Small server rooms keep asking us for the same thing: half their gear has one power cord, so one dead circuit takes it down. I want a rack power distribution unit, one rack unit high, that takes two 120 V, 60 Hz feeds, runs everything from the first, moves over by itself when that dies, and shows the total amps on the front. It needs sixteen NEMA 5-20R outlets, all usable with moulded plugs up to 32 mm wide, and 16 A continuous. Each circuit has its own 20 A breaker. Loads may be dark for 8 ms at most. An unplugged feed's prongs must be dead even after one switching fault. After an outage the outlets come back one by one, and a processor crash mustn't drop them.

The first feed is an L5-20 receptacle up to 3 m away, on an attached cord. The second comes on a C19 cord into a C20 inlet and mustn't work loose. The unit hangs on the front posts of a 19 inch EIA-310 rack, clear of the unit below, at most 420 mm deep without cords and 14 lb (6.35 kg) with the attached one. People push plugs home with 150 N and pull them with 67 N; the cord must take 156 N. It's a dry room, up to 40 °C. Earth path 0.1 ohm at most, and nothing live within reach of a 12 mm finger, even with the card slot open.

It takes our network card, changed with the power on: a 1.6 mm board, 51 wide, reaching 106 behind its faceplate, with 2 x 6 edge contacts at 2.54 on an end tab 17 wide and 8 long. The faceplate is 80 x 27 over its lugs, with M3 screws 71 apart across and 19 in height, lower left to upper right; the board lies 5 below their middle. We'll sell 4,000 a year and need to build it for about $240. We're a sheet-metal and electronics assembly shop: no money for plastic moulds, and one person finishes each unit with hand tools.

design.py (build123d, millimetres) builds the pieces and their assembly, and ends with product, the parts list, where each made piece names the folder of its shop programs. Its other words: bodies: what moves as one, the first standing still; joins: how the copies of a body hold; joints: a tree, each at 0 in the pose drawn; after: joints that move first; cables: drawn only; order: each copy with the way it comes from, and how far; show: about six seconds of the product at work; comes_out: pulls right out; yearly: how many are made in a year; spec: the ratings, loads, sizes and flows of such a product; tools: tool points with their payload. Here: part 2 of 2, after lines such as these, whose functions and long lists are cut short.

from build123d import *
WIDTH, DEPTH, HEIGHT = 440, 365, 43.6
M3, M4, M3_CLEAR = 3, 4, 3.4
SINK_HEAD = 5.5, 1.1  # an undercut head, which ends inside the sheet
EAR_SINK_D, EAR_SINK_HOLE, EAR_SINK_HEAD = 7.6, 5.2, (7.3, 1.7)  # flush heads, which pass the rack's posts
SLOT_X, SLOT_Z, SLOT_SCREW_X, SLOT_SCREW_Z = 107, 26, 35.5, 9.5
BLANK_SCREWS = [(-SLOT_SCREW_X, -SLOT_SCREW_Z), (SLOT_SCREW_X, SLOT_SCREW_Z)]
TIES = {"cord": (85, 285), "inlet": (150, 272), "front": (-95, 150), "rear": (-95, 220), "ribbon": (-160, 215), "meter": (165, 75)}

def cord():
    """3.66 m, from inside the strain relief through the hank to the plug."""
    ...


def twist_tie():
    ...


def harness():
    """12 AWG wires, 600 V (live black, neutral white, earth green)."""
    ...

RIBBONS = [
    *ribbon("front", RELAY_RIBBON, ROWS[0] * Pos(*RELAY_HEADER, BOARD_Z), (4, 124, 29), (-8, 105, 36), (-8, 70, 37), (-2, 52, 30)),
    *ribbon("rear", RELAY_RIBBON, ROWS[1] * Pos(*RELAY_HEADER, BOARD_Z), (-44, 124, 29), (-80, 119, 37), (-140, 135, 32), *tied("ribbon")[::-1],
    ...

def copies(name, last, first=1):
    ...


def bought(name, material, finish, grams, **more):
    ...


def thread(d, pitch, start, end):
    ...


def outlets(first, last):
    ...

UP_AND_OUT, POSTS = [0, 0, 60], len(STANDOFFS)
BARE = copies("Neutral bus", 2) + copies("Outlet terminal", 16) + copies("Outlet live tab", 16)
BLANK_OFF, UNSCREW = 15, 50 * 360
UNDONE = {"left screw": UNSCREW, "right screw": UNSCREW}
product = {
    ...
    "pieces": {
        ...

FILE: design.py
        "Cover screw": bought("undercut countersunk cross screw M3x5", "C10C", "blackened steel", 0.3, threads=thread(M3, 0.5, -SINK_HEAD[1], -5)),
        "Ear screw": bought("undercut countersunk cross screw M4x6", "C10C", "blackened steel", 0.7, threads=thread(M4, 0.7, -EAR_SINK_HEAD[1], -6)),

        "Cage screw": {"bought": "ISO7045 M3x6", "finish": "blackened steel"},
        "Blank screw": bought("pan head cross screw M3x8 with captive toothed washer", "C10C", "blackened steel", 0.9, threads=thread(M3, 0.5, -0.5, -7.5)),
        "Board screw": {"bought": "ISO7045 M3x6"},
        "Short screw": {"bought": "ISO7045 M3x4"},
        "Earth screw": {"bought": "ISO7045 M4x6"},
        "Rim nut": {"bought": "CLINCH M3"},
        "Slot nut": {"bought": "CLINCH M3"},
        "Wall nut": {"bought": "CLINCH M4"},
        "Standoff": {"bought": "STANDOFF M3x8"},
        "Low standoff": {"bought": "STANDOFF M3x3"},
        "Earth stud": {"bought": "STUD M4x10"},
        "Cover stud": bought("weld stud ISO 13918 PT M4x10", "mild steel S235", "steel", 1, threads=thread(M4, 0.7, 1.5, 10)),
        "Earth nut": {"bought": "ISO10511 M4"},
    },
    "bodies": {"case": ["Pan-1"], "blank": ["Slot blank-1"], "left screw": ["Blank screw-1"], "right screw": ["Blank screw-2"]},
    "joints": [
        # Each screw leaves its nut after nine turns and is lifted clear; the blank is then a loose plate, taken away by hand
        *[{"name": name, "type": "screw", "on": "case", "moves": name, "at": [SLOT_X + x, 0, SLOT_Z + z], "axis": [0, -1, 0], "pitch": 0.5,
           "range": [0, UNSCREW], "comes_out": True} for name, (x, z) in zip(UNDONE, BLANK_SCREWS)],
        {"name": "blank", "type": "slide", "on": "case", "moves": "blank", "at": [SLOT_X, 0, SLOT_Z], "axis": [0, -1, 0],
         "range": [0, BLANK_OFF], "comes_out": True, "after": UNDONE},
    ],
    "joins": [
        # Standoffs, studs and nuts are clinched: the sheet flows into an undercut under a knurl
        *[[copy, "Pan-1", "press"] for copy in copies("Standoff", POSTS + 2) + copies("Low standoff", 2) + copies("Earth stud", 3) + copies("Rim nut", 14) + copies("Wall nut", 9)],
        *[[copy, "Card cage-1", "press"] for copy in copies("Slot nut", 8)],
        *[[copy, "Pan-1", "snap"] for copy in copies("Outlet", 16) + ["Inlet-1", "Strain relief-1"]],
        *[[copy, "Pan-1", "glue"] for copy in copies("Relay insulator", 2) + copies("Tie mount", len(TIES)) + ["Transfer insulator-1", "Overlay-1"]],  # self-adhesive
        ["Cover stud-1", "Cover-1", "weld"],  # by capacitor discharge, which leaves the top unmarked
        *[[f"{terminal}-{n + 1}", f"{bus}-{n // 8 + 1}", join] for bus, terminal in (("Neutral bus", "Outlet terminal"), ("Earth bus", "Outlet earth terminal"))
          for n in range(16) for join in ("stake", "solder")],
        *[[f"Receptacle-{n}", copy, "press"] for n, copy in enumerate(copies("Outlet live tab", 16) + copies("Inlet pin", 3), 1)],
        ["Card socket-1", "Card board-1", "solder"],
        *[["Current transformer-1", "Transfer board-1", join] for join in ("solder", "glue")],  # its pins, and a bed of silicone
        *[[f"Outlet LED-{n + 1}", f"Relay board-{n // 8 + 1}", "solder"] for n in range(16)],
        *[[copy, "Meter board-1", "solder"] for copy in ("Digits-1", "Lamp holder-1")],
    ],
    # Wires are crimped in rings and receptacles, and hooked and soldered in the buses; the flag receptacles on the boards' tabs and the ribbons' keyed plugs are left out
    "cables": [cord(), twist_tie(), *harness(), *RIBBONS],
    "order": [
        {"put": ["Pan-1"]},  # its hardware is clinched into the bare steel, and it is coated after that, with threads and earth seats masked
        {"put": copies("Standoff", POSTS) + copies("Low standoff", 2) + copies("Earth stud", 3), "from": [0, 0, -1], "travel": 15},
        {"put": copies("Standoff", POSTS + 2, POSTS + 1), "from": [0, -1, 0], "travel": 15},
        *[{"put": copies("Rim nut", last, first), "path": [[0, 0, -3], [15 * x, 15 * y, 0], UP_AND_OUT]}
          for first, last, x, y in ((1, 4, 0, 1), (5, 8, 0, -1), (9, 11, 1, 0), (12, 14, -1, 0))],
        *[{"put": copies("Wall nut", last, first), "path": [[20 * x, 20 * y, 0], UP_AND_OUT]} for first, last, x, y in ((1, 4, -1, 0), (5, 8, 1, 0), (9, 9, 0, -1))],
        {"put": ["Relay insulator-1"], "path": [[0, 0, 14], [10, 14, 0], UP_AND_OUT]},
        {"put": ["Relay insulator-2"], "path": [[0, 0, 14], [10, -14, 0], UP_AND_OUT]},
        {"put": ["Transfer insulator-1", *copies("Tie mount", len(TIES))], "from": [0, 0, 1], "travel": 60},
        {"group": "meter", "steps": [
            {"put": ["Meter board-1"]},
            {"put": ["Digits-1", *copies("LED segment", 14), *copies("LED point", 2)], "from": [0, -1, 0], "travel": 15},
            {"put": ["Lamp holder-1", *copies("Source LED", 2)], "from": [0, -1, 0], "travel": 15}]},
        {"put": ["@meter"], "path": [[0, 18, 0], [-15, 0, 0], UP_AND_OUT]},
        {"put": copies("Board screw", POSTS + 2, POSTS + 1), "path": [[0, 18, 0], [-15, 0, 0], UP_AND_OUT]},
        {"put": ["Reset board-1"], "path": [[0, 0, 4], [0, 14, 0], UP_AND_OUT]},
        {"put": copies("Short screw", 2), "from": [0, 0, 1], "travel": 50},
        *[step for n, inward in ((1, 1), (2, -1)) for step in (
            {"group": f"relays {n}", "steps": [{"put": [f"Relay board-{n}"]}, {"put": copies("Outlet LED", 8 * n, 8 * n - 7), "from": [0, 0, -1], "travel": 10}]},
            {"put": [f"@relays {n}"], "path": [[0, 2 * inward, 0], [0, 0, 6], [10, 14 * inward, 0], UP_AND_OUT]})],
        {"group": "slot", "steps": [
            {"put": ["Card cage-1"]},
            *[{"put": copies("Slot nut", last, first), "path": [way, [0, 20 * back, 0], [0, 0, -60]]}
              for first, last, way, back in ((1, 4, [0, 3, 0], 1), (5, 6, [0, -3, 0], -1), (7, 8, [0, 0, -3], -1))],
            {"group": "socket", "steps": [{"put": ["Card board-1"]}, {"put": ["Card socket-1"], "from": [0, -1, 0], "travel": 10}]},
            {"put": ["@socket"], "from": [0, 1, 0], "travel": 30},
            {"put": copies("Board screw", POSTS + 4, POSTS + 3), "from": [0, 1, 0], "travel": 12}]},
        {"put": ["@slot"], "path": [[0, 0, -1], [0, 13, 0], UP_AND_OUT]},
        {"put": copies("Cage screw", 2), "from": [0, -1, 0], "travel": 12},
        {"group": "transfer", "steps": [{"put": ["Transfer board-1"]}, {"put": ["Current transformer-1"], "from": [0, 0, 1], "travel": 15}]},
        {"put": ["@transfer"], "from": [0, 0, 1], "travel": 60},
        {"put": copies("Board screw", POSTS), "from": [0, 0, 1], "travel": 50},
        {"put": outlets(1, 8), "from": [0, -1, 0], "travel": 50},
        {"put": outlets(9, 16), "from": [0, 1, 0], "travel": 50},
        {"put": ["Inlet-1", *copies("Inlet pin", 3)], "from": [0, 1, 0], "travel": 40},
        # The receptacles come on their wires; the wire through the transformer gets its second receptacle once it is threaded.
        *[{"put": copies("Receptacle", last, first), "path": [[0, 9 * inward, 0], UP_AND_OUT]} for first, last, inward in ((1, 8, 1), (9, 16, -1))],
        *[{"put": [copy], "path": [[0, -20, 0], UP_AND_OUT]} for copy in copies("Receptacle", 19, 17)],
        *[{"put": copies(bus, 2), "path": [[0, 0, 5], [10, 0, 0], UP_AND_OUT]} for bus in ("Earth bus", "Neutral bus")],
        {"put": ["Strain relief-1"], "from": [0, 1, 0], "travel": 20},
        {"put": ["Plug-1", *copies("Plug blade", 3)], "from": [0, 0, 1], "travel": 50},  # comes moulded on its cord, which goes in with the strain relief
        *[{"put": some, "from": [0, 0, 1], "travel": 50} for some in
          (copies("Toothed washer", 3), copies("Ring terminal", 3), ["Ring terminal-4"], ["Ring terminal-5"], copies("Earth nut", 3))],
        {"group": "lid", "steps": [{"put": ["Cover-1"]}, *[{"put": [copy], "from": [0, 0, -1], "travel": 15}
                                                          for copy in ("Cover stud-1", "Toothed washer-5", "Ring terminal-6", "Earth nut-4")]]},
        {"put": ["@lid"], "from": [0, 0, 1], "travel": 30},
        {"put": copies("Cover screw", 16), "from": [0, 0, 1], "travel": 12},
        *[{"put": some, "from": [0, -1, 0], "travel": 15} for some in (["Overlay-1", "Slot blank-1"], copies("Blank screw", 2))],
        *[{"put": [copy], "from": [0, 1, 0], "travel": 12} for copy in ("Toothed washer-4", "Earth screw-1")],
        *[{"put": some, "from": [1, 0, 0], "travel": 20} for some in (["Ear-1"], copies("Ear screw", 4))],
        *[{"put": some, "from": [-1, 0, 0], "travel": 20} for some in (["Ear-2"], copies("Ear screw", 8, 5))],
    ],
    "show": [
        {"light": True, "seconds": 2.5},
        {"move": UNDONE, "seconds": 1}, {"move": {"blank": BLANK_OFF}, "seconds": 1},
        {"move": {"blank": 0}, "seconds": 0.7}, {"move": dict.fromkeys(UNDONE, 0), "seconds": 1},
    ],
    "spec": {
        # The watts are passed on; the unit loses about 15 of them. Each feed is protected by its 20 A branch breaker, and all in its path is rated for 20 A or more.
        "volts": 120, "watts": 1920, "ip": 20, "size": [None, None, HEIGHT], "grams": 5530,
        "loads": [{"on": "Outlet-4", "newtons": 67, "way": [0, -1, 0]}, {"on": "Outlet-5", "newtons": 150, "way": [0, 1, 0]},  # a plug pulled out, and pushed home
                  {"on": "Strain relief-1", "newtons": 156, "way": [0, 1, 0]}],  # the cord, pulled
        "mates": [["Ear-1", "rack 19 1U"], ["Inlet-1", "C20"]],
        "swap": {"pull": [0, -1, 0], "grip": "Ear-1", "tools": True},
        "amps": dict.fromkeys(BARE + copies("Inlet pin", 2) + copies("Earth bus", 2), 16),  # the earth buses carry current only in a fault
        "live": dict.fromkeys(BARE + copies("Relay board", 2) + ["Transfer board-1"], 120),  # neutral is taken as live
    },
}
